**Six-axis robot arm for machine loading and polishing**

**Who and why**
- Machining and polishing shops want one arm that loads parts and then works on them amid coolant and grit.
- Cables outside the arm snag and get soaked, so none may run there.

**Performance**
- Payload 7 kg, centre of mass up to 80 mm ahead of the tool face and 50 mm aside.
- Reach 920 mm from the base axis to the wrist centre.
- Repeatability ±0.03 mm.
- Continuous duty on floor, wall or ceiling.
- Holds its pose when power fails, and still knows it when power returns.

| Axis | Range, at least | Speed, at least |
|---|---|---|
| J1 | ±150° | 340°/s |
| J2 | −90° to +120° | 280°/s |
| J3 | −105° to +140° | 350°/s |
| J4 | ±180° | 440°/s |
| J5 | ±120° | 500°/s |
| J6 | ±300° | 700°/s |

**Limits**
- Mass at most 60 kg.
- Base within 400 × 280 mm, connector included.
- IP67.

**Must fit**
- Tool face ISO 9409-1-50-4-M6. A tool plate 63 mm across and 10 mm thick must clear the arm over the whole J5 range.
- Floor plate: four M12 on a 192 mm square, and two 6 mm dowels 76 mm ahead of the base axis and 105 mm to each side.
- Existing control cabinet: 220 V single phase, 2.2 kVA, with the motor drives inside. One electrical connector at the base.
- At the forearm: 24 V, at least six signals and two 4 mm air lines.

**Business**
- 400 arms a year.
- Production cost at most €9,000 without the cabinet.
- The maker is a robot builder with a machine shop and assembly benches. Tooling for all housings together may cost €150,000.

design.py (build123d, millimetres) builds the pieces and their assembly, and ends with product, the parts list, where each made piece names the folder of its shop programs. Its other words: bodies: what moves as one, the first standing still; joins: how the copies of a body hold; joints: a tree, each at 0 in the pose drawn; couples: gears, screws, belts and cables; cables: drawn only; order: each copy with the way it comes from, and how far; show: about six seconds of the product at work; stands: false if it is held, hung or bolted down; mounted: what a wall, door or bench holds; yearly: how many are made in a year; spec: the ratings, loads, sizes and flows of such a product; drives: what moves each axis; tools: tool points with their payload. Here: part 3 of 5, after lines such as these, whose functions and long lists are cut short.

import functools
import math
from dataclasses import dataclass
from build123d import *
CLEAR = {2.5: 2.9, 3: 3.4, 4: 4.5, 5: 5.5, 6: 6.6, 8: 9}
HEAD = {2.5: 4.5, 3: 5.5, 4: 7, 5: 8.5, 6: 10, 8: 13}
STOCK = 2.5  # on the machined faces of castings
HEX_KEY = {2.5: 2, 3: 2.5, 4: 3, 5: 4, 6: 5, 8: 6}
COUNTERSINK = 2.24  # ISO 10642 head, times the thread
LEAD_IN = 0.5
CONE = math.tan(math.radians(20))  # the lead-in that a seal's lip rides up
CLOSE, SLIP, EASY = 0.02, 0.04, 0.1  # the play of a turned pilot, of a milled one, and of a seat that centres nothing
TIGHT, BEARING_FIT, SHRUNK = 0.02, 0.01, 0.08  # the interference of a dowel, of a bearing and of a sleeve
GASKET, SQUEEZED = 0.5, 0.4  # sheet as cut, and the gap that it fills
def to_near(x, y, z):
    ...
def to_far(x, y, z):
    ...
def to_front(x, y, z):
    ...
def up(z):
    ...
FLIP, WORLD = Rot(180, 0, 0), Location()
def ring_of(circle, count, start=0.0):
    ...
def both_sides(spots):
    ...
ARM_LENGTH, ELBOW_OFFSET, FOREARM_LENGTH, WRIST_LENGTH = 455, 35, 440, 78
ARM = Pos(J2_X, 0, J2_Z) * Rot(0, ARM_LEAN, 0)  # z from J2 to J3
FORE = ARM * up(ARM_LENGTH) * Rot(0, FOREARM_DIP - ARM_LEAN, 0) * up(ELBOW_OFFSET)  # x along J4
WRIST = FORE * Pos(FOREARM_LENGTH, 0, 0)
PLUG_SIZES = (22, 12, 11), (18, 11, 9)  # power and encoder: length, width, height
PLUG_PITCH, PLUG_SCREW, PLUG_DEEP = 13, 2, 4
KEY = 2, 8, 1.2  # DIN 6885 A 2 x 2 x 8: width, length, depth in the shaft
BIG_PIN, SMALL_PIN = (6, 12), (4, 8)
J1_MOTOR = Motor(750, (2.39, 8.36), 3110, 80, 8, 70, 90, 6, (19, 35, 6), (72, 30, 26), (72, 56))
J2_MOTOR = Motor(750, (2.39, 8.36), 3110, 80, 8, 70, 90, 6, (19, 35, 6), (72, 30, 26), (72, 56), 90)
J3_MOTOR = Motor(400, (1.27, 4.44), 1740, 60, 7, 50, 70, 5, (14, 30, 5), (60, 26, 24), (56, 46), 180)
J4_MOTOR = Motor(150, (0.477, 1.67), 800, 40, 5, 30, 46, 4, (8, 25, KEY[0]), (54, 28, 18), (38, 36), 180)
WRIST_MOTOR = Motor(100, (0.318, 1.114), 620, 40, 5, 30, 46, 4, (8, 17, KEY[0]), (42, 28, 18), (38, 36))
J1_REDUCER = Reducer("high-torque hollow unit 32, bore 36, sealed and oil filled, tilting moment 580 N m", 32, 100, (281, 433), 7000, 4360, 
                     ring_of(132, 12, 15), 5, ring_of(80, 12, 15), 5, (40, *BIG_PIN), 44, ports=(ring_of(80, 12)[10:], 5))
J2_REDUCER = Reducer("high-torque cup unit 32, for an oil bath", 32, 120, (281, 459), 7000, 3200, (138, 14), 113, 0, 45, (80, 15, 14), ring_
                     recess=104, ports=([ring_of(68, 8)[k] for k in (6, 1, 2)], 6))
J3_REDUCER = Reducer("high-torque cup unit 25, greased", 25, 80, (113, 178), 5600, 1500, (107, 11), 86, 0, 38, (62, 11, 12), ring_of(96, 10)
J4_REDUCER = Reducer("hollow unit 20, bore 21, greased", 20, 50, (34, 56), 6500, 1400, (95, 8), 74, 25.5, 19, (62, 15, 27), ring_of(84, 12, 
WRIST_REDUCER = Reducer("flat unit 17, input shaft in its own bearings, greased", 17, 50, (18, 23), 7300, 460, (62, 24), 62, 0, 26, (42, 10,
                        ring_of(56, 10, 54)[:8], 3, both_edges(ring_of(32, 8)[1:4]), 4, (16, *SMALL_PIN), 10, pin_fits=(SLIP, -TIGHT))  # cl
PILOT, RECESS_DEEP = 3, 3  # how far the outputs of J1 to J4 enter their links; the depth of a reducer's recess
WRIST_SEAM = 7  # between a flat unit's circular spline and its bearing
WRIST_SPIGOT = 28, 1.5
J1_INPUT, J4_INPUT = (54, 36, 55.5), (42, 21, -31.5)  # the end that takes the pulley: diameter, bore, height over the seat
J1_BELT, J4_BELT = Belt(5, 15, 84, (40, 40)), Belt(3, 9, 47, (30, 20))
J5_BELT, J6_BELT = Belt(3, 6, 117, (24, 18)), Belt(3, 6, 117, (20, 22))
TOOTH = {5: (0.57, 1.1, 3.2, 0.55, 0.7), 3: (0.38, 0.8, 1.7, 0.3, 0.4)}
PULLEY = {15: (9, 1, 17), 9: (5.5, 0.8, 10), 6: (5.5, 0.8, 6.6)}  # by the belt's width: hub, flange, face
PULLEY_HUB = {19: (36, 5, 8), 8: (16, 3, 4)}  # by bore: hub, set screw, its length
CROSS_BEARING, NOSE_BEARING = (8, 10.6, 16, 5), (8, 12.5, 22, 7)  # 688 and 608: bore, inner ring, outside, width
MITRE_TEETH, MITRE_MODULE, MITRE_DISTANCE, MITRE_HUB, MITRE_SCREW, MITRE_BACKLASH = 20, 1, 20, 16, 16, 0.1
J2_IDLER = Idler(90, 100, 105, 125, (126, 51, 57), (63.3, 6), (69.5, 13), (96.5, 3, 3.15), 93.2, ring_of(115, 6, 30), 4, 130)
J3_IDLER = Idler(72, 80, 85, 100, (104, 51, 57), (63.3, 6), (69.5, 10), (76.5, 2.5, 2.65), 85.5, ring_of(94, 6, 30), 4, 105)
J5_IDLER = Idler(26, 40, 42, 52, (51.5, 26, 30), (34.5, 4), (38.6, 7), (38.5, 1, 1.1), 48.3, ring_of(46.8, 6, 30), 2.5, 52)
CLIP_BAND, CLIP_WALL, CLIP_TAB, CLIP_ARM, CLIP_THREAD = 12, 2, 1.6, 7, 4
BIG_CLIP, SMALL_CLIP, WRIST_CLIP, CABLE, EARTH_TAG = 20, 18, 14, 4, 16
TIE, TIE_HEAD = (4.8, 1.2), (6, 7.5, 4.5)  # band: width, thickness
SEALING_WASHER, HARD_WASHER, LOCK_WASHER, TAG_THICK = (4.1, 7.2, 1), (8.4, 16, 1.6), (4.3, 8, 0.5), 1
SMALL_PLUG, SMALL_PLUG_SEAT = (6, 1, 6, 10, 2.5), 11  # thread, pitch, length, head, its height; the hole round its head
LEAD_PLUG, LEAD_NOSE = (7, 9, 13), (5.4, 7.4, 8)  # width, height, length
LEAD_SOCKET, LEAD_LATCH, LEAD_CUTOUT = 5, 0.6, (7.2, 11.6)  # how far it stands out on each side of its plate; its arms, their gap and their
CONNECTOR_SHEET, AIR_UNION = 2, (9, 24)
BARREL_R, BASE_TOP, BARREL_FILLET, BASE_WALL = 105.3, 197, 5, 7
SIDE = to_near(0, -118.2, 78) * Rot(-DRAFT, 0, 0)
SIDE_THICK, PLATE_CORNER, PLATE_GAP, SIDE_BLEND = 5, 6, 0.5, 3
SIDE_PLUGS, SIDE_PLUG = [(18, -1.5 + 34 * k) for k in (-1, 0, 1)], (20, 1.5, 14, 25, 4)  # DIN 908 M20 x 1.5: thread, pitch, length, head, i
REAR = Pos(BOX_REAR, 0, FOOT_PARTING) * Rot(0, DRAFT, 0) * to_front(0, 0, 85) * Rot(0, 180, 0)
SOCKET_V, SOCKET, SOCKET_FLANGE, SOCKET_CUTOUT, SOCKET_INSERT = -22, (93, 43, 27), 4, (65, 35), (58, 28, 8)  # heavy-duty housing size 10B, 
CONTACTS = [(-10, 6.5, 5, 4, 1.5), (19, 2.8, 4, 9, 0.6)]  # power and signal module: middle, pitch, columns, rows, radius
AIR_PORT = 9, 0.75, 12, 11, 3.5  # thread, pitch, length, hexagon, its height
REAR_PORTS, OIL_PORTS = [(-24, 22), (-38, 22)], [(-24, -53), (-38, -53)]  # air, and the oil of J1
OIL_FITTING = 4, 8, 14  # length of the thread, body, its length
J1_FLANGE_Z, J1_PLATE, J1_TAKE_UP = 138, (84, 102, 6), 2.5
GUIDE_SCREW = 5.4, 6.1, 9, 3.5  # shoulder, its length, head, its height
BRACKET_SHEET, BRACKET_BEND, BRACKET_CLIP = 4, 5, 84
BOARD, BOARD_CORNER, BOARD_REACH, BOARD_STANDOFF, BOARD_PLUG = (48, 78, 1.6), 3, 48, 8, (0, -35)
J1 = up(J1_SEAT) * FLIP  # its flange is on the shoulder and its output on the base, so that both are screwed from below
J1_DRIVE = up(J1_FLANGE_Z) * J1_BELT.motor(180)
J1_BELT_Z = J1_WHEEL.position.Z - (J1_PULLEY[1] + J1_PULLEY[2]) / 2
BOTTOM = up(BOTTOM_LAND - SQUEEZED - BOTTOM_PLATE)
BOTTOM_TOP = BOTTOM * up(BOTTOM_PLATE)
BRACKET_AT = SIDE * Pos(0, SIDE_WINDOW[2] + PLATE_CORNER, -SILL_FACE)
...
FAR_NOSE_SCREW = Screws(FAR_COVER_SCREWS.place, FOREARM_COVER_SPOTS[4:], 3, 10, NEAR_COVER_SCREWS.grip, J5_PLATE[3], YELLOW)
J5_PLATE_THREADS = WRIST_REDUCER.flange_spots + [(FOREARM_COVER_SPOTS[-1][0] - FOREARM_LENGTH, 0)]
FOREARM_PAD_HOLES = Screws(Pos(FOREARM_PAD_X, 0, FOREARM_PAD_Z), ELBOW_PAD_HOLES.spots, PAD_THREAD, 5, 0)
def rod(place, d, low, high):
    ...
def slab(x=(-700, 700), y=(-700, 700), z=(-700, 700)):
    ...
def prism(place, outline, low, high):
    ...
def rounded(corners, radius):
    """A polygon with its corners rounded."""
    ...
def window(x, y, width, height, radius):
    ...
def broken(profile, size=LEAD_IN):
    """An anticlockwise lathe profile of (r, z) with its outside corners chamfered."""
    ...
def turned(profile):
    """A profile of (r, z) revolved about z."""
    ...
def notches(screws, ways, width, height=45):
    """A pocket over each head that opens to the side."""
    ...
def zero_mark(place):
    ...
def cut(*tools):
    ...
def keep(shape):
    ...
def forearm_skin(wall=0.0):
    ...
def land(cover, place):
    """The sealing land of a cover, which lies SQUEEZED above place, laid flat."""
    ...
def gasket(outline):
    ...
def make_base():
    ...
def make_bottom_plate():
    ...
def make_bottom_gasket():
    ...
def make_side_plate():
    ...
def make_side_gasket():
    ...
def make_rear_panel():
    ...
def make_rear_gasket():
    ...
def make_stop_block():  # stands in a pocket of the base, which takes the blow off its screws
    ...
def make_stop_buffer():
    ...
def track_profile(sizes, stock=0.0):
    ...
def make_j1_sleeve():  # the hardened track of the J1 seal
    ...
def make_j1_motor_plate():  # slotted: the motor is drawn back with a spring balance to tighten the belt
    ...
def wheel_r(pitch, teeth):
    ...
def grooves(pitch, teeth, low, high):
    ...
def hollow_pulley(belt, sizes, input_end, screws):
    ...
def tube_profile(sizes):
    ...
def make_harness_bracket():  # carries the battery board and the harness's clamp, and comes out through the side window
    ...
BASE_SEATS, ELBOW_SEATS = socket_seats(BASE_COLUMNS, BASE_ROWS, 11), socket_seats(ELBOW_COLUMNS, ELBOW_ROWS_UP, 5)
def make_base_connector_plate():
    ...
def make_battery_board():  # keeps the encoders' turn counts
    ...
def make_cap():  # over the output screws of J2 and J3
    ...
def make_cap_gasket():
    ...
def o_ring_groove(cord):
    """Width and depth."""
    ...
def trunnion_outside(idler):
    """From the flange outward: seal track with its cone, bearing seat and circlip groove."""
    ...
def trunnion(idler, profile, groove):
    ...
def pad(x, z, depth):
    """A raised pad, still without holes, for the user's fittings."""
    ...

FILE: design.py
def make_j4_motor_plate():  # slotted: the motor is pulled up with a spring balance to tighten the belt
    (y, low), (_, high) = J4_PLATE_SPOTS[0], J4_PLATE_SPOTS[-1]
    with BuildPart() as plate:
        with BuildSketch():
            RectangleRounded(*J4_PLATE[:2], 6)
            Circle(J4_MOTOR.pilot / 2 + 0.1, mode=Mode.SUBTRACT)
            with Locations(both_sides([(y, (low + high) / 2 - J4_BELT.centres)])):
                SlotCenterToCenter(high - low + 2 * J4_TAKE_UP, CLEAR[J4_PLATE_SCREWS.d], rotation=90, mode=Mode.SUBTRACT)
        extrude(amount=J4_PLATE[2])
        with Locations([(x, -y) for x, y in J4_MOTOR_SCREWS.spots]):
            Hole(J4_MOTOR.screw / 2)
    return plate.part


def make_j4_pulley():
    return hollow_pulley(J4_BELT, J4_PULLEY, J4_INPUT, J4_PULLEY_SCREWS)


def make_j4_tube():
    with BuildPart() as tube:
        add(turned(tube_profile(J4_TUBE)))
    return tube.part


def j4_ring_profile():
    (flange, thick), end = J4_REDUCER.flange, J4_RING_END - ELBOW_FRONT
    pilot, lip, seal = flange / 2 + SLIP / 2, thick + J4_RING_LIP, end - J4_SEAL[2] - 0.3
    return broken([(pilot, 0.2), (J4_RING_R, 0.2), (J4_RING_R, end), (J4_SEAL[1] / 2, end), (J4_SEAL[1] / 2, seal), (47, seal), (47, lip), (38, lip), (38, thick), (pilot, thick)], 0.3)


def make_j4_ring():
    """Carries the J4 seal, under the screws of the reducer's flange."""
    with BuildPart() as ring:
        add(turned(j4_ring_profile()))
        d, lip = J4_FLANGE_SCREWS.d, J4_FLANGE_SCREWS.grip
        sunk = turned([(0, 0), (CLEAR[d] / 2, 0), (CLEAR[d] / 2, lip - (COUNTERSINK * d - CLEAR[d]) / 2), (COUNTERSINK * d / 2, lip), (0, lip)])
        cut([Pos(*spot) * sunk for spot in J4_REDUCER.flange_spots], zero_mark(J4_MARK * up(J4_RING_END - ELBOW_FRONT)))
    return ring.part


def make_j4_sleeve():  # the hardened track of the J4 seal
    with BuildPart() as track:
        add(turned(track_profile(J4_SLEEVE)))
    return track.part


# ================================================================ forearm
@functools.cache
def wrist_slot():
    """The gap for the wrist, relieved in the far cheek where the flange swings back."""
    with BuildPart() as slot:
        with BuildSketch() as plan:
            Polygon((SLOT_END, SLOT_NEAR), (500, SLOT_NEAR), (500, SLOT_WALL), (SLOT_END, SLOT_WALL), align=None)
            fillet(plan.vertices().sort_by(Axis.X)[:2], SLOT_CORNER)
        extrude(amount=70, both=True)
        with BuildSketch(Plane(NEAR_SIDE * up(-SWING_FAR))):
            Circle(SWING_R)
            with Locations((-SWING_HALF * math.sqrt(2), 0)):
                Rectangle(100, 100, rotation=135, align=(Align.MIN, Align.MIN), mode=Mode.SUBTRACT)
            Circle(SWING_HUB, mode=Mode.SUBTRACT)
        extrude(amount=SWING_FAR)
        add(rod(NEAR_SIDE, 2 * SWING_HUB, -SLOT_FAR, 0))
        add([prism(side(0, 0, 0), rounded(CHEEK_POCKET, 2), *sorted((way * (SLOT_WALL - 1), way * CHEEK_POCKET_FLOOR))) for side, way in ((to_near, -1), (to_far, 1))])
    return slot.part


@functools.cache
def forearm_shape():
    x, length, width = PORT_PAD
    with BuildPart() as shape:
        add(forearm_skin())
        add(pad(FOREARM_PAD_X, FOREARM_PAD_Z, 9))
        with BuildSketch(Plane.XY.offset(FOREARM_PAD_Z)):
            with Locations((x, 0)):
                RectangleRounded(length, width, 5)
        extrude(amount=-6, taper=-8)
        add(slab(ZERO_LUG[:2], (ZERO_LUG[2], SLOT_NEAR + 1), (-ZERO_LUG[3], ZERO_LUG[3])))
    return shape.part


def motor_windows(reach):
    """Where the J5 and J6 motors and their plugs go in"""
    return [prism(to_near(0, 0, 0), window(MOTOR_WINDOW[0], 0, *MOTOR_WINDOW[1:], 3), -reach, reach),
            *(prism(side * Pos(-FOREARM_LENGTH, 0), window(PLUG_NOTCH[0], -MOTOR_Z, *PLUG_NOTCH[1:], 3), LEDGE_INSIDE - 2, reach) for side in (FAR_SIDE, NEAR_SIDE))]


@functools.cache
def forearm_room():
    """The hollow for the J5 and J6 motors, with their windows"""
    x, length, width = PORT_PAD
    with BuildPart() as room:
        add(forearm_skin(FOREARM_WALL))
        keep(slab(x=(FOREARM_FLOOR, FOREARM_BULKHEAD)))
        cut([slab((FOREARM_COVER_REAR - FOREARM_WALL, 400), sorted((side * LEDGE_INSIDE, side * 90))) for side in (1, -1)])
        cut(prism(WORLD, window(FOREARM_PAD_X, 0, PAD[1], PAD[0], 5), FOREARM_PAD_Z - 12, 70), prism(WORLD, window(x, 0, length, width, 5), FOREARM_PAD_Z - USER_THREAD[2], 70))
        cut(prism(WORLD, window(COIL_LUG[0], USER_SOCKET[1], *COIL_LUG[1:], 5), -70, FOREARM_CLIP.position.Z))
        add(motor_windows(FOREARM_SEAM + 2 * STOCK))
    return room.part


def recess_outline():
    return rounded([(x, -z) for x, z in RECESS] + RECESS[::-1], 7)


def j5_plate_outline(grow=0.0):
    r, tail, half, _ = J5_PLATE
    with BuildSketch() as outline:
        Circle(r + grow)
        with Locations((-(tail + grow) / 2, 0)):
            RectangleRounded(tail + grow, 2 * (half + grow), 5 + grow)
    return outline.sketch


def cover_steps(stock=0.0):
    return [slab((FOREARM_COVER_REAR + stock, 600), sorted((side * (FOREARM_SEAM + stock), side * 90))) for side in (1, -1)]


def make_forearm():
    with BuildPart() as forearm:
        add(forearm_shape())
        cut(cover_steps(), slab(x=(0, FOREARM_REAR)))
        add(to_front(0, 0, 0) * turned([(0, J4_SPIGOT), (J4_SLEEVE[0] / 2 - LEAD_IN, J4_SPIGOT), (J4_SLEEVE[0] / 2, J4_SPIGOT + LEAD_IN), (J4_SLEEVE[0] / 2, FOREARM_REAR), (0, FOREARM_REAR)]))
        cut(wrist_slot())
        cut(forearm_room())
        cut([prism(side * Pos(-FOREARM_LENGTH, 0), recess_outline(), LEDGE, FOREARM_SEAM + 1) for side in (FAR_SIDE, NEAR_SIDE)], prism(J5_PLATE_AT, j5_plate_outline(PLATE_GAP), 0, 5))
        cut(J4_PILOT.solid(), END_BORE.solid(25), J5_BORE.solid(), J5_IDLE_BORE.solid(), rod(to_near(ZERO_LUG[1], SLOT_NEAR, 0), NOTCH, -2, SLOT_NEAR - ZERO_LUG[2]))
        cut(rod(END_BORE.place, END_WAY, FOREARM_BULKHEAD - SLOT_END - 2, 0), zero_mark(FOREARM_MARK), J4_REDUCER.pin_hole(J4, J4_OUTPUT_SCREWS.grip))
        cut(J4_OUTPUT_SCREWS.holes(), rod(Pos(*USER_SOCKET), USER_THREAD[0], 45, 60), [rod(Pos(*spot), AIR_PORT[0], 45, 60) for spot in FOREARM_PORTS])
        cut(*(screws.tapped() for screws in (NEAR_COVER_SCREWS, FAR_COVER_SCREWS, J5_LEDGE_SCREWS, J6_LEDGE_SCREWS, J5_PLATE_SCREWS, FOREARM_PAD_HOLES, FOREARM_EARTH, FOREARM_CLIP_SCREW)))
    return forearm.part


@functools.cache
def forearm_cover_room():
    with BuildPart() as room:
        add(forearm_skin(FOREARM_COVER_WALL))
        keep(slab((FOREARM_COVER_REAR + PLATE_GAP + COVER_END, 600), (-90, 6 - FOREARM_SEAM)))
        cut([Pos(0, 15) * boss for boss in notches(NEAR_COVER_SCREWS, FOREARM_NOTCHES, SMALL_NOTCH + 6)])
    return room.part


def pulley_relief():
    """Floor and outline over the motor's pulley, wherever its belt sets it"""
    length, width, floor = PULLEY_RELIEF
    return to_near(WRIST_PLATE_X, -floor, -MOTOR_Z), window(0, 0, length, width, width / 2 - 0.5)


@functools.cache
def make_forearm_cover():  # one casting serves both sides
    with BuildPart() as cover:
        add(forearm_skin())
        keep(slab((FOREARM_COVER_REAR + PLATE_GAP, 600), (-90, -FOREARM_SEAM - SQUEEZED)))
        cut(forearm_cover_room())
        cut(prism(*pulley_relief(), -6, 0))
        cut(notches(NEAR_COVER_SCREWS, FOREARM_NOTCHES, SMALL_NOTCH), NEAR_COVER_SCREWS.holes())
    return cover.part


def make_forearm_gasket():
    return gasket(land(make_forearm_cover(), to_near(0, -FOREARM_SEAM, 0)))


def make_wrist_motor_plate():  # slotted to tighten the belt
    with BuildPart() as plate:
        with BuildSketch():
            RectangleRounded(*WRIST_PLATE[:2], 5)
            Circle(WRIST_MOTOR.pilot / 2 + 0.1, mode=Mode.SUBTRACT)
            with Locations([(x + math.copysign(2, x), y) for x, y in WRIST_PLATE_SPOTS]):
                SlotCenterToCenter(7, CLEAR[J5_LEDGE_SCREWS.d], mode=Mode.SUBTRACT)
        extrude(amount=WRIST_PLATE[2])
        with Locations([(x, -y) for x, y in J5_MOTOR_SCREWS.spots]):
            Hole(WRIST_MOTOR.screw / 2)
    return plate.part


def make_j5_plate():  # ties the J5 reducer to the far cheek; ground to thickness, as it lies flush with the land under the cover's gasket
    with BuildPart() as plate:
        extrude(j5_plate_outline(), J5_PLATE[3])
        Hole(WRIST_SPIGOT[0] / 2 + 0.2)
        with Locations(J5_PLATE_SCREWS.spots):
            Hole(CLEAR[J5_PLATE_SCREWS.d] / 2)
        with Locations(J5_PLATE_THREADS):
            Hole(WRIST_REDUCER.flange_screw / 2)
    return plate.part


# ================================================================ wrist and flange
def wrist_shape():
    with BuildPart() as shape:
        with BuildSketch(Plane.XY) as profile:
            Polygon(*BARREL, align=None)
            fillet([v for v in profile.vertices() if abs(v.Y) < 30], 5)
        revolve(axis=Axis.Y)
        add(rod(to_front(0, 0, 0), NOSE_D, 0, NOSE_END))
        fillet(shape.edges().filter_by(GeomType.BSPLINE), NOSE_BLEND)
    return shape.part


def make_wrist_body():
    inner, floor = J5_GROOVE
    with BuildPart() as body:
        add(wrist_shape())
        cut(CARTRIDGE_BORE.solid(), J5_ROOM.solid())
        cut(to_far(0, 0, 0) * turned([(inner / 2, floor), (J5_ROOM.steps[0][0] / 2, floor), (J5_ROOM.steps[0][0] / 2, J5_OUT + 2), (inner / 2, J5_OUT + 2)]))  # for the heads on the J5 reducer
        cut(NOSE_BORE.solid())
        cut(zero_mark(WRIST_MARK), WRIST_REDUCER.pin_hole(J5, J5_WEB))
        cut(J5_OUTPUT_SCREWS.holes(), J5_TRUNNION_SCREWS.tapped(), J6_FLANGE_SCREWS.tapped())
        cut([rod(seat, SMALL_PLUG[0], -GREASE_SEAT / 2, 0) for seat in GREASE_PLUGS], [rod(seat, SMALL_PLUG_SEAT, 0, 8) for seat in GREASE_PLUGS])
    return body.part


def cartridge_profile():
    spigot, seat, shoulder, width = CARTRIDGE
    inner, outer, (_, seal, thick) = MITRE_DISTANCE, WRIST_PULLEY_Y, CROSS_SEAL
    floor, stop = outer - width - thick - 0.2, inner + width + CROSS_SHIM[2]
    return broken([(seat / 2, inner), (spigot / 2 - SLIP / 2, inner), (spigot / 2 - SLIP / 2, J5_IDLER.flange[1]), *trunnion_outside(J5_IDLER)[0], (J5_IDLER.bore / 2, J5_IDLER.end), (J5_IDLER.bore / 2, outer),
                   (seat / 2, outer), (seat / 2, outer - width), (seal / 2, outer - width), (seal / 2, floor), (shoulder / 2, floor), (shoulder / 2, stop), (seat / 2, stop)], 0.3)


def cartridge_groove():
    """For the O-ring on its spigot: root, outside, from, to."""
    (width, depth), middle = o_ring_groove(CARTRIDGE_O_RING[1]), (MITRE_DISTANCE + J5_IDLER.flange[1]) / 2
    return CARTRIDGE[0] - 2 * depth, CARTRIDGE[0], middle - width / 2, middle + width / 2


def make_j5_trunnion():  # also houses the J6 cross shaft
    return trunnion(J5_IDLER, cartridge_profile(), cartridge_groove())


CROSS_SHAFT_PROFILE = broken([(0, CROSS_SHAFT[1]), (CROSS_SHAFT[0] / 2, CROSS_SHAFT[1]), (CROSS_SHAFT[0] / 2, CROSS_SHAFT[2]), (0, CROSS_SHAFT[2])], 0.3)


def key_outline():
    with BuildSketch() as outline:
        SlotOverall(KEY[1], KEY[0], rotation=90)
    return outline.sketch


def key_seat(z):
    """The floor of a keyseat on the +x side of a shaft of the wrist."""
    return to_front(CROSS_SHAFT[0] / 2 - KEY[2], 0, z)


def make_cross_shaft():  # keyed to its gear and its pulley
    with BuildPart() as shaft:
        add(turned(CROSS_SHAFT_PROFILE))
        cut([prism(key_seat(z), key_outline(), 0, KEY[0]) for z in (GEAR_KEY, PULLEY_KEY)])
    return shaft.part


HUB_PROFILE = broken([(0, 0), (WRIST_REDUCER.output[0] / 2 + SLIP / 2, 0), (WRIST_REDUCER.output[0] / 2 + SLIP / 2, -1.5), (HUB[1] / 2, -1.5), (HUB[1] / 2, HUB[2]), (HUB[0] / 2 - SLIP / 2, HUB[2]),
                      (HUB[0] / 2 - SLIP / 2, HUB[3]), (0, HUB[3])], 0.3)


def make_flange_hub():
    with BuildPart() as hub:
        add(turned(HUB_PROFILE))
        with Locations(up(HUB[3])):
            with Locations(J6_OUTPUT_SCREWS.spots):
                CounterBoreHole(CLEAR[4] / 2, HEAD[4] / 2 + 0.5, HUB[3] - J6_OUTPUT_SCREWS.grip)
            with Locations(TOOL_FLANGE_SCREWS.spots):
                Hole(TOOL_FLANGE_SCREWS.d / 2)
            with Locations((FLANGE_DOWEL, 0)):
                Hole((SMALL_PIN[0] - TIGHT) / 2)
        cut(WRIST_REDUCER.pin_hole(up(-WRIST_REDUCER.length), HUB[3]))
    return hub.part


FLANGE_PROFILE = broken([(0, -FLANGE_THICK), (HUB[0] / 2, -FLANGE_THICK), (HUB[0] / 2, -FLANGE_THICK - FLANGE_SKIRT), (FLANGE_D / 2, -FLANGE_THICK - FLANGE_SKIRT), (FLANGE_D / 2, 0),
                         (FLANGE_RECESS[0] / 2, 0), (FLANGE_RECESS[0] / 2, -FLANGE_RECESS[1]), (0, -FLANGE_RECESS[1])])


def make_tool_flange():
    start, width, depth = FLANGE_NOTCH
    with BuildPart() as flange:
        add(turned(FLANGE_PROFILE))
        cut([FLANGE_AT.inverse() * hole for hole in TOOL_FLANGE_SCREWS.holes() + TOOL_FLANGE_SCREWS.bosses(HEAD[3] + 0.5, 0, 4)])
        cut([rod(Pos(*spot), FLANGE_THREAD, -FLANGE_THICK, 0) for spot in ring_of(FLANGE_CIRCLE, 4, 45)], rod(Pos(FLANGE_CIRCLE / 2, 0), FLANGE_PIN, -FLANGE_THICK, 0))
        cut(rod(Pos(FLANGE_DOWEL, 0, -FLANGE_THICK), SMALL_PIN[0] + SLIP, 0, FLANGE_DOWEL_DEEP))
        with BuildSketch():  # zero mark
            with Locations((-FLANGE_D / 2, 0)):
                SlotOverall(FLANGE_D - 2 * start, width)
        extrude(amount=-depth, mode=Mode.SUBTRACT)
    return flange.part


# ================================================================ bought units and standard parts
def sleeve(bore, outside, low, high):
    return turned([(bore / 2, low), (outside / 2, low), (outside / 2, high), (bore / 2, high)])


def hexagon(across, low, high):
    with BuildSketch() as outline:
        RegularPolygon(across / 2, 6, major_radius=False, rotation=30)
    return prism(WORLD, outline.sketch, low, high)


def plain(*solids, less=()):
    with BuildPart() as part:
        add(list(solids))
        if less:
            cut(*less)
    return part.part


@functools.cache
def make_screw(standard, d, length):
    tip = [(0, -length), (0.38 * d, -length), (d / 2, 0.12 * d - length)]
    head, top, key = {"ISO4762": ([(d / 2, 0), (HEAD[d] / 2, 0), (HEAD[d] / 2, 0.9 * d), (HEAD[d] / 2 - 0.1 * d, d)], d, HEX_KEY[d]),
                      "ISO10642": ([(d / 2, -0.62 * d), (COUNTERSINK * d / 2, 0)], 0, 2 * d / 3),
                      "ISO4026": ([(d / 2, 0)], 0, d / 2)}[standard]
    return plain(turned([*tip, *head, (0, top)]), less=[hexagon(key, top - (0.55 if top else 0.44) * d, top + 1)])


def make_dowel(d, length):
    return plain(turned(broken([(0, 0), (d / 2, 0), (d / 2, length), (0, length)], d / 10)))


def make_key():
    return plain(prism(WORLD, key_outline(), 0, KEY[0]))


def key_on(shaft, low, high, play=0.0):
    """A DIN 6885 key, or with play its keyway."""
    d, _, width = shaft
    return slab((0, d / 2 + 0.4 * width + 4 * play), (-width / 2 - play / 2, width / 2 + play / 2), (low, high))


def rotor_room(motor, gap):
    d, stator = motor.shaft[0], motor.lengths[0]
    return [rod(WORLD, d + gap, 8 - sum(motor.lengths), motor.shaft[1]), rod(WORLD, 0.55 * motor.square + 6 * gap, 10 - stator - 5 * gap, -12 + 5 * gap)]


def make_stator(motor):
    with BuildPart() as stator:
        with BuildSketch():
            Rectangle(motor.square, motor.square)
            Circle(0.66 * motor.square, mode=Mode.INTERSECT)
        extrude(amount=-motor.lengths[0])
        add(rod(WORLD, motor.pilot, 0, 2.5))
        with BuildSketch(Plane.XY.offset(-motor.flange)):
            with PolarLocations(motor.circle / 2 + 5, 4, 45):
                SlotCenterToCenter(10, HEAD[motor.screw] + 1)
        extrude(amount=-motor.lengths[0], mode=Mode.SUBTRACT)
        with PolarLocations(motor.circle / 2, 4, 45):
            Hole(CLEAR[motor.screw] / 2)
        cut(rotor_room(motor, 0.1), *(plug_prongs(*socket, 1) for socket in motor.sockets(0)))
    return stator.part

def make_rotor(motor):
    length = motor.shaft[1]
    with BuildPart() as rotor:
        add(rotor_room(motor, 0))
        add(key_on(motor.shaft, length - min(22, 1.5 * motor.shaft[0]) - 2, length - 2))
        if shaft_thread(motor):
            cut(rod(WORLD, shaft_thread(motor), length - 15, length))
    return rotor.part


def shaft_thread(motor):
    return {J2_MOTOR.watts: J2_SHAFT_SCREW.d, J3_MOTOR.watts: J3_SHAFT_SCREW.d}.get(motor.watts)


def plug_screws(sizes):
    return [Pos(way * (sizes[0] / 2 - 2.5), way * (sizes[1] / 2 - 2.5)) for way in (1, -1)]


def plug_prongs(seat, sizes, play=0.0):
    """A plug's nose, keyed by a cut corner, and the ends of its two screws; with play, its socket."""
    x, y = sizes[0] / 2 - 6 + play / 10, sizes[1] / 2 - 2 + play / 10
    nose = Face(Wire.make_polygon([(-x, -y), (x, -y), (x, y), (2 - x, y), (-x, y - 2)]))
    return [prism(seat, nose, -PLUG_DEEP - play / 2, 0), *(rod(seat * spot, PLUG_SCREW, -PLUG_DEEP - play, 0) for spot in plug_screws(sizes))]


def motor_case(motor, k):
    """The brake's (1) or the encoder's (2) housing, with its sockets."""
    top, sockets = -sum(motor.lengths[:k]), motor.sockets(k)
    return plain(rod(WORLD, motor.rounds[k - 1], top - motor.lengths[k], top), *(prism(seat, window(0, 0, *sizes[:2], 1.5), -6, 0) for seat, sizes in sockets),
                 less=[rod(WORLD, motor.shaft[0] + 0.1, 7.5 - sum(motor.lengths), 0), *(plug_prongs(*socket, 1) for socket in sockets)])


def make_motor_plug(sizes):
    """A low angle plug with two captive screws. Its lead leaves along +x."""
    high = sizes[2]
    return plain(prism(WORLD, window(0, 0, *sizes[:2], 1.5), 0, high), *plug_prongs(WORLD, sizes), less=[spot * hexagon(1.5, high - 1.2, high) for spot in plug_screws(sizes)])


def race(reducer, gap):
    """The crossed roller race on the output's rim, from below upward."""
    r, thick = reducer.output[0] / 2 + gap, reducer.output[1]
    middle, v = reducer.length - 2 - thick / 2, thick / 5
    return [(r, reducer.length - thick - 5 * gap), (r, middle - v), (r + v, middle), (r, middle + v)]


def teeth_zone(reducer):
    low = (8 if reducer.below else 3 if reducer.shaft else 1) - reducer.below
    return low, low + 0.45 * reducer.size


def input_race(reducer, d, gap=0.0):
    low = teeth_zone(reducer)[0]
    return rod(WORLD, d + 4 + gap, low - 2.2 - gap, low - 1.2 + gap)


def make_reducer_housing(reducer, input_end=0.0):
    (flange, thick), (low, high), gap = reducer.flange, teeth_zone(reducer), 0.1
    rim, wide = race(reducer, gap), reducer.spline + 1.5
    with BuildPart() as housing:
        add([rod(WORLD, flange, 0, thick), rod(WORLD, reducer.body, -reducer.below, thick if reducer is WRIST_REDUCER else reducer.length - PILOT - 1)])
        if reducer is WRIST_REDUCER:
            add(sleeve(WRIST_SPIGOT[0] - 8, WRIST_SPIGOT[0], -WRIST_SPIGOT[1], 0))
            cut(sleeve(flange - 0.6, flange + 1, WRIST_SEAM - 0.15, WRIST_SEAM + 0.15))
        if reducer.recess:
            cut(rod(WORLD, reducer.recess, -1, RECESS_DEEP))
        floor = low - 0.5 if input_end else -1
        cut(turned([(0, floor), (reducer.spline + gap, floor), (reducer.spline + gap, high), (wide, high), (wide, rim[0][1]), *rim, (rim[0][0], reducer.length), (0, reducer.length)]))
        if input_end:
            cut(rod(WORLD, input_end + gap, -reducer.below - 1, low), input_race(reducer, input_end, gap))
        with Locations(reducer.flange_spots):
            Hole(CLEAR[reducer.flange_screw] / 2)
    return housing.part


def make_reducer_output(reducer):
    """The output bearing's inner race, with the flexspline under it."""
    (d, thick, hole), low, cup = reducer.output, teeth_zone(reducer)[0], min(reducer.spline, reducer.output[0] / 2)
    under, play = reducer.length - thick, reducer.pin_fits[0]
    body = turned([(hole / 2, under), *race(reducer, 0), (d / 2, reducer.length - 0.3), (d / 2 - 0.3, reducer.length), (hole / 2, reducer.length)])
    return plain(body, sleeve(2 * cup - 1.6, 2 * cup, low, under), less=[
        rod(reducer.pin_at(WORLD), reducer.pin[1] + play, -reducer.pin[2] / 2 - 0.5 * (play > 0), 0), *(rod(Pos(*spot), reducer.output_screw, under + 0.5, reducer.length) for spot in reducer.output_spots),
        *(rod(port, reducer.ports[1], -thick - 3, 0) for port in reducer.ports_at(WORLD))])


def wave_disc(reducer):
    return rod(WORLD, 2 * min(reducer.spline, reducer.output[0] / 2) - 1.7, *teeth_zone(reducer))


def make_hollow_input(reducer, input_end, screws):
    d, bore, end = input_end
    return plain(wave_disc(reducer), rod(WORLD, d, *sorted((end, teeth_zone(reducer)[0]))), rod(WORLD, reducer.shaft, 1 - reducer.below, reducer.length - 1),
                 input_race(reducer, d if end < 0 else reducer.shaft),
                 less=[rod(WORLD, bore, -99, 99), *(rod(Pos(*spot, end), screws.d, -10, 10) for spot in screws.spots)])


def make_wave_generator(reducer, motor, adapter_thick, screw, hub):
    """The end of its hub is coned, to enter a seal."""
    d, end, r, low = motor.shaft[0], motor.shaft[1] - adapter_thick, hub[0] / 2, -hub[1]
    return plain(wave_disc(reducer), turned([(0, low), (r - 2 * CONE, low), (r, low + 2), (r, end + HUB_END), (0, end + HUB_END)]),
                 less=[rod(WORLD, d, low, end), key_on(motor.shaft, low, end, 0.03), rod(WORLD, CLEAR[screw.d], 0, end + 5)])


def make_wrist_input(shoulder, end, key):
    d = CROSS_SHAFT[0]
    return plain(wave_disc(WRIST_REDUCER), input_race(WRIST_REDUCER, WRIST_REDUCER.shaft), rod(WORLD, WRIST_REDUCER.shaft, -shoulder, 4), rod(WORLD, d, -end, 0), less=[prism(key_seat(-key), key_outline(), 0, KEY[0])])


def make_belt(belt, way):
    land, back, groove, under, _ = TOOTH[belt.pitch]
    half, deep = groove / 2 - 0.15, land + under + groove / 2 - 0.1
    teeth = [[belt.point(way, k * belt.pitch + s, -out) for s, out in ((-half, land), (0, deep), (half, land))] for k in range(belt.teeth)]
    with BuildPart() as loop:
        with BuildSketch():
            with Locations(Rot(0, 0, way)):
                (a, b), c, slant = belt.radii, belt.centres, belt.slant
                rims = [(at + (r + back) * math.sin(slant), (r + back) * math.cos(slant)) for r, at in ((a, 0), (b, c))]
                add(Face(Wire([Edge.make_three_point_arc((rims[0][0], rims[0][1]), (-a - back, 0), (rims[0][0], -rims[0][1])), Edge.make_line((rims[0][0], -rims[0][1]), (rims[1][0], -rims[1][1])),
                               Edge.make_three_point_arc((rims[1][0], -rims[1][1]), (c + b + back, 0), rims[1]), Edge.make_line(rims[1], rims[0])])))
            add(Face(Wire([edge for tooth, after in zip(teeth, teeth[1:] + teeth[:1]) for edge in (Edge.make_three_point_arc(*tooth), Edge.make_line(tooth[2], after[0]))])), mode=Mode.SUBTRACT)
        extrude(amount=belt.width / 2, both=True)
    return loop.part


def set_screw_z(belt):
    return PULLEY[belt.width][0] / 2 + 0.25


def set_screw_seat(z, shaft):
    return to_far(0, shaft[0] / 2 + PULLEY_HUB[shaft[0]][2], z)


def make_pulley(belt, k, shaft):
    """Keyed, with a set screw. The motor's (1) has two flanges; the driven one (0) is open outward, so that its belt slides on."""
    (hub, flange, face), d, r = PULLEY[belt.width], shaft[0], wheel_r(belt.pitch, belt.wheels[k])
    top, rim = hub + flange + face, r + 0.6 * belt.pitch
    end = [(r, top), (rim, top), (rim, top + flange), (d / 2, top + flange)] if k else [(r, top - 0.3), (r - 0.3, top), (d / 2, top)]
    with BuildPart() as pulley:
        add(turned([(d / 2, 0), (d / 2 + 1.2, 0), (d / 2 + 1.2, 0.5), (PULLEY_HUB[d][0] / 2, 0.5), (PULLEY_HUB[d][0] / 2, hub), (rim, hub), (rim, hub + flange), (r, hub + flange), *end]))
        cut(grooves(belt.pitch, belt.wheels[k], hub + flange, top))
        cut(rod(to_far(0, 0, set_screw_z(belt)), PULLEY_HUB[d][1], 0, rim), key_on(shaft, 0, top + flange, 0.03))
    return pulley.part


def make_mitre_gear():
    """Its cone's apex is the origin."""
    m, r, bore, lean = MITRE_MODULE, MITRE_TEETH * MITRE_MODULE / 2, CROSS_SHAFT[0], math.sqrt(0.5)
    cone, pressure = r / lean, math.radians(20)

    def flank(h, side, scale):
        roll = math.acos(min(1, cone * math.cos(pressure) / (cone + h)))
        half = (cone + h) * ((math.pi * m / 2 + MITRE_BACKLASH) / 2 / cone + math.tan(roll) - roll - math.tan(pressure) + pressure)
        return Vector(r + h * lean, side * half, r - h * lean) * scale

    def gap(scale):
        left, right = ([flank(h * m, side, scale) for h in (-1.25, 0, 1.2)] for side in (1, -1))
        return Wire([Edge.make_three_point_arc(*left), Edge.make_line(left[2], right[2]), Edge.make_three_point_arc(*right[::-1]), Edge.make_line(right[0], left[0])])

    tip, root, small = (r + m * lean, r - m * lean), (r - 1.25 * m * lean, r + 1.25 * m * lean), 1 - 4 / cone
    with BuildPart() as gear:
        add(turned([(bore / 2, small * root[1]), (small * root[0], small * root[1]), (small * tip[0], small * tip[1]), tip, (MITRE_HUB / 2, 2 * r - MITRE_HUB / 2), (MITRE_HUB / 2, MITRE_DISTANCE - 0.7),
                    (bore / 2 + 1.2, MITRE_DISTANCE - 0.7), (bore / 2 + 1.2, MITRE_DISTANCE), (bore / 2, MITRE_DISTANCE)]))
        with PolarLocations(0, MITRE_TEETH):
            add(Solid.make_loft([gap(0.65), gap(1.05)], ruled=True), mode=Mode.SUBTRACT)
        cut(rod(to_far(0, 0, MITRE_SCREW), PULLEY_HUB[bore][1], 0, MITRE_HUB), key_on(WRIST_MOTOR.shaft, 0, MITRE_DISTANCE, 0.03))
    return gear.part


def make_small_ring(bearing, outer):
    bore, inner, outside, width = bearing
    return plain(turned(broken([(inner / 2 + 0.2, 0), (outside / 2, 0), (outside / 2, width), (inner / 2 + 0.2, width)], 0.3)) if outer else sleeve(bore, inner, 0, width))


def ball_sizes(idler):
    return (idler.seat + idler.outer) / 2, (idler.outer - idler.seat) / 4


def make_thin_ring(idler, outer):
    (circle, ball), width = ball_sizes(idler), idler.bearing[1]
    inside, outside = (circle + 0.6 * ball, idler.outer) if outer else (idler.seat, circle - 0.6 * ball)
    with BuildPart() as ring:
        with BuildSketch(Plane.XZ) as section:
            with Locations(((inside + outside) / 4, width / 2)):
                Rectangle((outside - inside) / 2, width)
            chamfer(section.vertices(), 0.04 * width)
            with Locations((circle / 2, width / 2)):
                Circle(0.52 * ball, mode=Mode.SUBTRACT)
        revolve(axis=Axis.Z)
    return ring.part


def make_balls(idler):
    (circle, ball), middle = ball_sizes(idler), idler.bearing[1] / 2
    with BuildPart() as balls:
        add(sleeve(circle - 0.35 * ball, circle + 0.35 * ball, middle - 0.2 * ball, middle + 0.6 * ball))
        with Locations(up(middle)):
            with PolarLocations(circle / 2, round(1.83 * circle / ball)):
                Sphere(ball / 2)
    return balls.part


def make_circlip(idler):
    inner, band, gap = idler.clip[0] / 2, 0.085 * idler.seat, 0.14 * idler.seat
    lug, across = band + 1.5, gap / 2 + 2.5
    with BuildPart() as ring:
        with BuildSketch():
            with Locations((0, 0.2 * band)):
                Circle(inner + 0.8 * band)
            with Locations(both_sides([(across, -0.6 * inner)])):
                Rectangle(5, inner + lug, align=(Align.CENTER, Align.MAX))
            Circle(inner + lug, mode=Mode.INTERSECT)
            Circle(inner, mode=Mode.SUBTRACT)
            Rectangle(gap, inner + 2 * lug, align=(Align.CENTER, Align.MAX), mode=Mode.SUBTRACT)
            with Locations(both_sides([(across, -math.sqrt((inner + lug - 2.5) ** 2 - across ** 2))])):
                Circle(1.25, mode=Mode.SUBTRACT)
        extrude(amount=idler.clip[1])
    return ring.part


def make_lip_seal(shaft, outside, width):
    """The sprung lip looks along +z, at what it keeps back; grease lies between it and the second lip."""
    section = [(0.25, 0), (0.93, 0), (1, 0.1), (1, 0.9), (0.93, 1), (0.76, 1), (0.72, 0.28), (0.4, 0.28), (0.36, 0.5), (0.45, 0.66), (0.4, 0.95), (0.23, 0.95), (0, 0.72), (0.2, 0.48), (0, 0.3), (0.25, 0.2)]
    return plain(turned([(shaft / 2 + a * (outside - shaft) / 2, b * width) for a, b in section]))


def make_o_ring(middle, cord):
    return plain(Solid.make_torus(middle / 2, cord / 2))


def make_end_cap():
    d, width = END_CAP
    return plain(turned(broken([(0, -1.5), (d / 2 - 1.5, -1.5), (d / 2 - 1.5, -width), (d / 2, -width), (d / 2, 0), (0, 0)], 0.4)))


def make_screw_plug(sizes):
    d, _, length, head, high = sizes
    return plain(turned(broken([(0, -length), (d / 2, -length), (d / 2, 0), (head / 2, 0), (head / 2, high), (0, high)])), less=[hexagon(d / 2, high - d / 4 - 2.5, high)])


def make_socket_housing():
    length, width, high = SOCKET
    with BuildPart() as housing:
        extrude(window(0, 0, length, width, 4), SOCKET_FLANGE)
        extrude(window(0, 0, length - 20, width, 6), high)
        add([rod(to_far(0, 0, high - 12), 4, -width / 2 - 4, width / 2 + 4)])
        extrude(window(0, 0, *SOCKET_INSERT[:2], 2), high, mode=Mode.SUBTRACT)
        with Locations(SOCKET_SCREWS.spots):
            Hole(CLEAR[SOCKET_SCREWS.d] / 2)
    return housing.part


def make_socket_insert():
    with BuildPart() as insert:
        add(prism(WORLD, window(0, 0, *SOCKET_INSERT[:2], 2), -SOCKET_INSERT[2], SOCKET[2] - 4))
        for x, pitch, columns, rows, r in CONTACTS:
            with Locations((x, 0, SOCKET[2] - 4)):
                with GridLocations(pitch, pitch, columns, rows):
                    Hole(r, 8)
    return insert.part


def make_air_port():
    d, _, length, across, high = AIR_PORT
    return plain(rod(WORLD, d, -length, 0), hexagon(across, 0, high - 1), rod(WORLD, d, 0, high), less=[rod(WORLD, CABLE, -length, high)])


def make_oil_fitting():
    (thread_length, body, length), d = OIL_FITTING, J1_REDUCER.ports[1]
    return plain(rod(WORLD, d, -thread_length, 0), rod(WORLD, body, 0, length), less=[hexagon(2.5, -thread_length, 3), rod(WORLD, CABLE, 3, length)])


def make_air_union():
    d, length = AIR_UNION
    return plain(turned(broken([(CABLE / 2, 0), (d / 2, 0), (d / 2, length), (CABLE / 2, length)])))


def make_shim(sizes):
    return plain(sleeve(*sizes[:2], 0, sizes[2]))


def make_guide_screw():
    (shoulder, grip, head, high), d, end = GUIDE_SCREW, J1_GUIDE_SCREWS.d, -J1_GUIDE_SCREWS.length
    return plain(turned(broken([(0, end), (d / 2, end), (d / 2, -grip), (shoulder / 2, -grip), (shoulder / 2, 0), (head / 2, 0), (head / 2, high), (0, high)], 0.2)), less=[hexagon(3, 1, high)])


def lead_nose(key, play=0.0):
    """Keyed by a cut corner: 1 for power, -1 for signals."""
    x, y = LEAD_NOSE[0] / 2 + play, LEAD_NOSE[1] / 2 + play
    return prism(WORLD, Face(Wire.make_polygon([(-x * key, -y), (x * key, -y), (x * key, y - 1.5), ((x - 1.5) * key, y), (-x * key, y)])), LEAD_SOCKET - LEAD_NOSE[2] - play, LEAD_SOCKET)


def barbs(root, tip, catch, lead, half):
    """On the +y and the -y side; each stands from root out to tip at z = catch, and runs out at z = lead."""
    ramp = prism(to_front(0, 0, 0), Face(Wire.make_polygon([(root, catch), (tip, catch), (root, lead)])), -half, half)
    return [ramp, Rot(0, 0, 180) * ramp]


def make_lead_plug(key):
    """Its two barbs catch in the socket's windows."""
    (width, height, length), root = LEAD_PLUG, LEAD_NOSE[1] / 2
    return plain(prism(WORLD, window(0, 0, width, height, 1), LEAD_SOCKET, LEAD_SOCKET + length), lead_nose(key), *barbs(root, root + 0.5, 3.9, 2.4, 1))


def make_lead_socket(key):
    """It snaps into its plate from behind, by two arms; the plate's face is z = 0."""
    (width, height, _), t, back = LEAD_PLUG, LEAD_LATCH, -CONNECTOR_SHEET - LEAD_SOCKET
    arm = height / 2 + 2 * t
    return plain(prism(WORLD, window(0, 0, width, height, 1), back, LEAD_SOCKET), prism(WORLD, window(0, 0, height, height - 2, 1), -CONNECTOR_SHEET - 1.2, -CONNECTOR_SHEET),
                 slab((-2, 2), (-arm, arm), (back, 2)) - slab((-2, 2), (t - arm, arm - t), (back + 1, 2)), *barbs(arm, arm + t, 0.1, 2, 2),
                 less=[lead_nose(key, 0.05), slab((-1.2, 1.2), (-height / 2, height / 2), (2.2, 4))])


def make_user_socket():
    (d, _, length), (cap, low, high) = USER_THREAD, USER_CAP
    with BuildPart() as socket:
        add(turned(broken([(0, low), (cap / 2, low), (cap / 2, high), (0, high)])))
        with PolarLocations(cap / 2 + 0.2, 18):
            Hole(0.6)
        add([rod(WORLD, d, -length, 0), hexagon(d + 2, 0, 2.5), rod(WORLD, 12, 0, low)])
    return socket.part


def make_standoff():
    return plain(hexagon(5.5, 0, BOARD_STANDOFF), rod(WORLD, 3, -BRACKET_SHEET, 0), less=[rod(WORLD, 3, BOARD_STANDOFF - 6, BOARD_STANDOFF)])


def make_clip(d):
    """The screw is at the origin, and the harness runs along y."""
    r = d / 2 + CLIP_WALL
    with BuildPart() as clip:
        with BuildSketch(Plane.XZ):
            with Locations((-r - CLIP_ARM, 0)):
                Rectangle(r + CLIP_ARM + 5.5, CLIP_TAB, align=Align.MIN)
            with Locations((-r - CLIP_ARM, r - 0.01)):
                Circle(r - 0.01)
                Circle(d / 2, mode=Mode.SUBTRACT)
        extrude(amount=CLIP_BAND / 2, both=True)
        Hole(CLEAR[CLIP_THREAD] / 2)
    return clip.part


def strapped(motor):
    """The radius at which leads lie on a motor's brake."""
    return motor.rounds[0] / 2 + CABLE / 2 + 0.2


def lead_pitch(motor):
    return math.degrees(1.03 * CABLE / strapped(motor))


def make_tie(motor, leads):
    """Straps the leads, which lie side by side toward +x, to a motor's brake."""
    (width, thick), r, outer, spread = TIE, motor.rounds[0] / 2, strapped(motor) + CABLE / 2 + 0.1, (leads + 0.5) * lead_pitch(motor) / 2
    lands = spread + math.degrees(math.acos(r / outer))
    with BuildPart() as tie:
        with BuildSketch():
            for grow, mode in ((thick, Mode.ADD), (0, Mode.SUBTRACT)):
                over, behind = (Edge.make_circle(radius + grow, start_angle=a, end_angle=b) for radius, a, b in ((outer, -spread, spread), (r, lands, 360 - lands)))
                add(Face(Wire([over, Edge.make_line(over @ 1, behind @ 0), behind, Edge.make_line(behind @ 1, over @ 0)])), mode=mode)
        extrude(amount=width / 2, both=True)
        with Locations((-r - thick / 2, 0)):
            Box(*TIE_HEAD[::-1], align=(Align.MAX, Align.CENTER, Align.CENTER))
    return tie.part


def make_earth_tag():
    return plain(rod(WORLD, 8.5, -TAG_THICK, 0), slab((0, 9), (-1.7, 1.7), (-TAG_THICK, 0)), rod(to_front(0, 0, 2.1 - TAG_THICK), 4, 7, EARTH_TAG), less=[rod(WORLD, LOCK_WASHER[0], -TAG_THICK, 0)])


# ================================================================ where the bought pieces sit
def wheel_at(place, belt, face):
    """The hub's end of a pulley whose teeth are centred face above place."""
    hub, flange, width = PULLEY[belt.width]
    return place * up(face - hub - flange - width / 2)


WRIST_BELT_Y = WRIST_PULLEY_Y + sum(PULLEY[J5_BELT.width][:2]) + PULLEY[J5_BELT.width][2] / 2
WRIST_SHAFT = WRIST_MOTOR.shaft
J1_ROTOR, J4_ROTOR = J1_DRIVE * J1_BELT.phase(180), FORE * J4_DRIVE * J4_BELT.phase(90)
J5_ROTOR, J6_ROTOR = FORE * J5_DRIVE * J5_BELT.phase(J5_WAY), FORE * J6_DRIVE * J6_BELT.phase(J6_WAY)
J1_PINION, J4_PINION = wheel_at(J1_ROTOR, J1_BELT, J1_BELT_Z - J1_FLANGE_Z), wheel_at(J4_ROTOR, J4_BELT, J4_BELT_X - J4_FLANGE_X)
J5_PINION, J6_PINION = (rotor * up(WRIST_PULLEY_Y - LEDGE) for rotor in (J5_ROTOR, J6_ROTOR))
J5_WHEEL, J6_WHEEL = (FORE * side * up(WRIST_PULLEY_Y) for side in (FAR_SIDE, NEAR_SIDE))
HALF_TOOTH = Rot(0, 0, 180 / MITRE_TEETH)
CROSS_AT, NOSE_AT = WRIST * J5_IDLE, WRIST * to_front(0, 0, 0) * HALF_TOOTH
CROSS_BEARINGS = [CROSS_AT * up(z) for z in (MITRE_DISTANCE, WRIST_PULLEY_Y - CROSS_BEARING[3])]
MOTORS = {"J1": (J1_MOTOR, J1_DRIVE, "base"), "J2": (J2_MOTOR, ARM * J2_DRIVE, "upper arm"), "J3": (J3_MOTOR, FORE * J3_DRIVE, "elbow"),
          "J4": (J4_MOTOR, FORE * J4_DRIVE, "elbow"), "J5": (WRIST_MOTOR, FORE * J5_DRIVE, "forearm"), "J6": (WRIST_MOTOR, FORE * J6_DRIVE, "forearm")}
PLUGS = {axis: [place * plug for plug in motor.plugs] for axis, (motor, place, _) in MOTORS.items()}
IDLERS = {"J2": (J2_IDLER, ARM * J2_IDLE), "J3": (J3_IDLER, FORE * J3_IDLE), "J5": (J5_IDLER, CROSS_AT)}
SEALS = {"J1": J1_SEAL, "J4": J4_SEAL, **{axis: (idler.track, idler.seal_outer, idler.seal[1]) for axis, (idler, _) in IDLERS.items()}}
# The joints' seals keep water and dust out, so their sprung lips look toward the gap
SEALS_AT = {"J1": up(SHOULDER_FOOT + 1 + J1_SEAL[2]) * FLIP, "J4": FORE * to_front(J4_RING_END - 0.3 - J4_SEAL[2], 0, 0), **{axis: place * up(sum(idler.seal)) * FLIP for axis, (idler, place) in IDLERS.items()}}
SET_SCREWS = [J4_PINION * set_screw_seat(set_screw_z(J4_BELT), J4_MOTOR.shaft), *(wheel * set_screw_seat(set_screw_z(J5_BELT), WRIST_SHAFT) for wheel in (J5_PINION, J5_WHEEL, J6_PINION, J6_WHEEL)),
              *(gear * set_screw_seat(MITRE_SCREW, WRIST_SHAFT) for gear in (CROSS_AT, NOSE_AT))]
J1_SET_SCREW = J1_PINION * set_screw_seat(set_screw_z(J1_BELT), J1_MOTOR.shaft)
SOCKET_AT, USER_AT = REAR * Pos(0, SOCKET_V), FORE * Pos(*USER_SOCKET, FOREARM_PAD_Z)
AIR_PORTS = [*(REAR * Pos(*spot) for spot in REAR_PORTS[::-1]), *(FORE * Pos(*spot, FOREARM_PAD_Z) for spot in FOREARM_PORTS)]
OIL_PORTS_AT, OIL_FITTINGS = [REAR * Pos(*spot) for spot in OIL_PORTS], J1_REDUCER.ports_at(J1)
SMALL_PLUGS = [*J2_REDUCER.ports_at(J2_ZERO), *(WRIST * seat for seat in GREASE_PLUGS)]
# The in-line connectors, by lead: J5 power, J5 encoder, the user's, J6 power, J6 encoder; in the base then J4, J3 and J2, each power and encoder
BASE_BREAKS, ELBOW_BREAKS = [BASE_PLATE_AT * seat for seat in BASE_SEATS], [FORE * ELBOW_PLATE_AT * seat for seat in ELBOW_SEATS]
POWER_BREAKS, SIGNAL_BREAKS = ([BASE_BREAKS[k] for k in leads] + [ELBOW_BREAKS[k] for k in leads if k < len(ELBOW_BREAKS)] for leads in ((0, 3, 5, 7, 9), (1, 2, 4, 6, 8, 10)))
ELBOW_EXIT = 50
TIES = ARM * J2_IDLE * Rot(0, 0, 90) * up(55), FORE * J3_IDLE * Rot(0, 0, ELBOW_EXIT) * up(42.5)
AIR_UNIONS = [FORE * to_front(*at) for at in ((30, -29, 32), (44, -38, 20))]  # in the tubes, where they leave the J3 motor
EARTHS = [place * up(-LOCK_WASHER[2]) for place in (BASE_EARTH.place, SHOULDER_EARTH.place, ARM * ARM_EARTH.place, FORE * ELBOW_EARTH.place, FORE * FOREARM_EARTH.place)]
KEYS = [J5_WHEEL * key_seat(PULLEY_KEY - WRIST_PULLEY_Y), NOSE_AT * key_seat(GEAR_KEY), CROSS_AT * key_seat(PULLEY_KEY), CROSS_AT * key_seat(GEAR_KEY)]
BIG_PINS = [J1_REDUCER.pin_at(J1), J2_REDUCER.pin_at(J2_ZERO), J3_REDUCER.pin_at(ARM * J3_ZERO)]

SMALL_PINS = [J4_REDUCER.pin_at(FORE * J4), WRIST_REDUCER.pin_at(WRIST * J5), WRIST_REDUCER.pin_at(WRIST * J6), WRIST * HUB_AT * Pos(FLANGE_DOWEL, 0, HUB[3])]
CAPS = [SHOULDER_CAP, ARM * ARM_CAP]
DOWELS = [CHEEK_DOWEL, ARM * ARM_DOWEL]
SCREWS = {  # the set, the frame that it is drawn in, the body that carries it
    "Bottom screw": (BOTTOM_SCREWS, WORLD, "base"), "Side screw": (SIDE_SCREWS, WORLD, "base"), "Rear screw": (REAR_SCREWS, WORLD, "base"), "Connector screw": (SOCKET_SCREWS, WORLD, "base"),
    "Base earth screw": (BASE_EARTH, WORLD, "base"), "Stop screw": (STOP_SCREWS, WORLD, "base"), "Bracket screw": (BRACKET_SCREWS, WORLD, "base"), "Base clip screw": (BASE_CLIP_SCREW, WORLD, "base"),
    "Board screw": (BOARD_SCREWS, WORLD, "base"), "J1 flange screw": (J1_FLANGE_SCREWS, WORLD, "shoulder"), "J1 motor screw": (J1_MOTOR_SCREWS, WORLD, "base"), "J1 plate screw": (J1_PLATE_SCREWS, WORLD, "base"),
    "Base plate screw": (BASE_PLATE_SCREWS, WORLD, "base"), "Elbow plate screw": (ELBOW_PLATE_SCREWS, FORE, "elbow"), "Forearm clip screw": (FOREARM_CLIP_SCREW, FORE, "forearm"),
    "Back cover screw": (BACK_SCREWS, ARM, "upper arm"), "J1 pulley screw": (J1_PULLEY_SCREWS, WORLD, "J1 input"), "J1 output screw": (J1_OUTPUT_SCREWS, WORLD, "base"),
    "Shoulder cap screw": (SHOULDER_CAP_SCREWS, WORLD, "shoulder"), "Cheek bolt": (CHEEK_BOLTS, WORLD, "shoulder"), "Shoulder clip screw": (SHOULDER_CLIP_SCREW, WORLD, "shoulder"),
    "Shoulder earth screw": (SHOULDER_EARTH, WORLD, "shoulder"),
    "Shoulder cover screw": (SHOULDER_COVER_SCREWS, WORLD, "shoulder"), "J2 output screw": (J2_OUTPUT_SCREWS, WORLD, "shoulder"), "J2 flange screw": (J2_FLANGE_SCREWS, ARM, "upper arm"),
    "J2 motor screw": (J2_MOTOR_SCREWS, ARM, "upper arm"), "J2 shaft screw": (J2_SHAFT_SCREW, ARM, "J2 rotor"), "J2 trunnion screw": (J2_TRUNNION_SCREWS, ARM, "upper arm"),
    "Arm low bolt": (ARM_LOW_BOLTS, ARM, "upper arm"), "Arm high bolt": (ARM_HIGH_BOLTS, ARM, "upper arm"), "Arm clip screw": (ARM_CLIP_SCREW, ARM, "upper arm"),
    "Arm earth screw": (ARM_EARTH, ARM, "upper arm"), "Elbow earth screw": (ELBOW_EARTH, FORE, "elbow"), "Elbow clip screw": (ELBOW_CLIP_SCREW, FORE, "elbow"), "Forearm earth screw": (FOREARM_EARTH, FORE, "forearm"),
    "Arm cover screw": (ARM_COVER_SCREWS, ARM, "upper arm"), "Arm cap screw": (ARM_CAP_SCREWS, ARM, "upper arm"), "J3 output screw": (J3_OUTPUT_SCREWS, ARM, "upper arm"),
    "J3 flange screw": (J3_FLANGE_SCREWS, FORE, "elbow"), "J3 motor screw": (J3_MOTOR_SCREWS, FORE, "elbow"), "J3 shaft screw": (J3_SHAFT_SCREW, FORE, "J3 rotor"),
    "J3 trunnion screw": (J3_TRUNNION_SCREWS, FORE, "elbow"), "Elbow cover screw": (ELBOW_COVER_SCREWS, FORE, "elbow"), "J4 flange screw": (J4_FLANGE_SCREWS, FORE, "elbow"),
    "J4 motor screw": (J4_MOTOR_SCREWS, FORE, "elbow"), "J4 plate screw": (J4_PLATE_SCREWS, FORE, "elbow"), "J4 pulley screw": (J4_PULLEY_SCREWS, FORE, "J4 input"),
    "J4 output screw": (J4_OUTPUT_SCREWS, FORE, "forearm"), "J5 motor screw": (J5_MOTOR_SCREWS, FORE, "forearm"), "J6 motor screw": (J6_MOTOR_SCREWS, FORE, "forearm"),
    "J5 ledge screw": (J5_LEDGE_SCREWS, FORE, "forearm"), "J6 ledge screw": (J6_LEDGE_SCREWS, FORE, "forearm"), "J5 plate screw": (J5_PLATE_SCREWS, FORE, "forearm"),
    "Near cover screw": (NEAR_COVER_SCREWS, FORE, "forearm"), "Far cover screw": (FAR_COVER_SCREWS, FORE, "forearm"), "Far nose screw": (FAR_NOSE_SCREW, FORE, "forearm"),
    "J5 flange screw": (J5_FLANGE_SCREWS, WRIST, "forearm"), "J5 output screw": (J5_OUTPUT_SCREWS, WRIST, "wrist"), "J5 trunnion screw": (J5_TRUNNION_SCREWS, WRIST, "wrist"),
    "J6 flange screw": (J6_FLANGE_SCREWS, WRIST, "wrist"), "J6 output screw": (J6_OUTPUT_SCREWS, WRIST, "flange"), "Tool flange screw": (TOOL_FLANGE_SCREWS, WRIST, "flange")}


def screwed(screws, frame=WORLD):
    return [seat * make_screw(screws.standard, screws.d, screws.length) for seat in screws.seats(frame)]


if __name__ == "__main__":
    cap, cap_gasket, cover, cover_gasket, motor_plate = make_cap(), make_cap_gasket(), make_forearm_cover(), make_forearm_gasket(), make_wrist_motor_plate()
    dowel, side_plug, port, standoff, big_clip, mitre = make_dowel(DOWEL, DOWEL_LENGTH), make_screw_plug(SIDE_PLUG), make_air_port(), make_standoff(), make_clip(BIG_CLIP), make_mitre_gear()
    (power_plug, encoder_plug), big_pin, small_pin, key, buffer = map(make_motor_plug, PLUG_SIZES), make_dowel(*BIG_PIN), make_dowel(*SMALL_PIN), make_key(), make_stop_buffer()
    cross_outer, cross_inner, set_screw = make_small_ring(CROSS_BEARING, True), make_small_ring(CROSS_BEARING, False), make_screw("ISO4026", *PULLEY_HUB[8][1:])
    washer, hard_washer, earth_tag = plain(sleeve(*SEALING_WASHER[:2], -SEALING_WASHER[2], 0)), plain(sleeve(*HARD_WASHER[:2], 0, HARD_WASHER[2])), make_earth_tag()
    lock_washer = plain(sleeve(*LOCK_WASHER[:2], 0, LOCK_WASHER[2]))  # its teeth lie flat under the screw
    cap_label = plain(rod(WORLD, CAP_LABEL[0], 0, CAP_LABEL[1]))
    oil_port, oil_fitting, small_plug, guide_screw, union = make_air_port(), make_oil_fitting(), make_screw_plug(SMALL_PLUG), make_guide_screw(), make_air_union()
    (power_lead_plug, signal_lead_plug), (power_lead_socket, signal_lead_socket) = map(make_lead_plug, (1, -1)), map(make_lead_socket, (1, -1))
    assembly = Compound(children=[
        WORLD * make_base(),  # Base-1
        BOTTOM * make_bottom_plate(),  # Bottom plate-1
        BOTTOM_TOP * make_bottom_gasket(),  # Bottom gasket-1
        SIDE * make_side_plate(),  # Side plate-1
        SIDE * up(-SIDE_SCREWS.grip) * make_side_gasket(),  # Side gasket-1
        *[SIDE * Pos(*spot) * side_plug for spot in SIDE_PLUGS],  # Side plug
        REAR * make_rear_panel(),  # Rear panel-1
        REAR * up(-REAR_SCREWS.grip) * make_rear_gasket(),  # Rear gasket-1
        SOCKET_AT * make_socket_housing(),  # Main connector housing-1
        SOCKET_AT * make_socket_insert(),  # Main connector insert-1
        *[seat * washer for seat in SOCKET_SCREWS.seats()],  # Sealing washer
        *[place * earth_tag for place in EARTHS],  # Earth terminal
        *[place * lock_washer for place in EARTHS],  # Toothed lock washer
        *[place * port for place in AIR_PORTS],  # Air port
        *[place * oil_port for place in OIL_PORTS_AT],  # Oil port
        *[place * oil_fitting for place in OIL_FITTINGS],  # Oil fitting
        *[place * union for place in AIR_UNIONS],  # Air union
        STOP_AT * make_stop_block(),  # Stop block-1
        *[place * buffer for place in BUFFERS],  # Stop buffer
        up(BASE_TOP) * make_j1_sleeve(),  # J1 sleeve-1
        BRACKET_AT * make_harness_bracket(),  # Harness bracket-1
        *[place * big_clip for place in (BASE_CLIP, SHOULDER_CLIP)],  # Harness clip
        *[BOARD_AT * Pos(*spot, -BOARD_STANDOFF) * standoff for spot in BOARD_SPOTS],  # Standoff
        BOARD_AT * make_battery_board(),  # Battery board-1
        BASE_PLATE_AT * make_base_connector_plate(),  # Base connector plate-1
        *[place * power_lead_socket for place in POWER_BREAKS],  # Power lead socket
        *[place * power_lead_plug for place in POWER_BREAKS],  # Power lead plug
        *[place * signal_lead_socket for place in SIGNAL_BREAKS],  # Signal lead socket
        *[place * signal_lead_plug for place in SIGNAL_BREAKS],  # Signal lead plug
        *[seat * guide_screw for seat in J1_GUIDE_SCREWS.seats()],  # J1 guide screw
        J1_DRIVE * make_j1_motor_plate(),  # J1 motor plate-1
        J1_DRIVE * make_stator(J1_MOTOR),  # J1 motor stator-1
        J1_ROTOR * make_rotor(J1_MOTOR),  # J1 motor rotor-1
        J1_DRIVE * motor_case(J1_MOTOR, 1),  # J1 motor brake-1
        J1_DRIVE * motor_case(J1_MOTOR, 2),  # J1 motor encoder-1
        J1_PINION * make_pulley(J1_BELT, 1, J1_MOTOR.shaft),  # J1 motor pulley-1
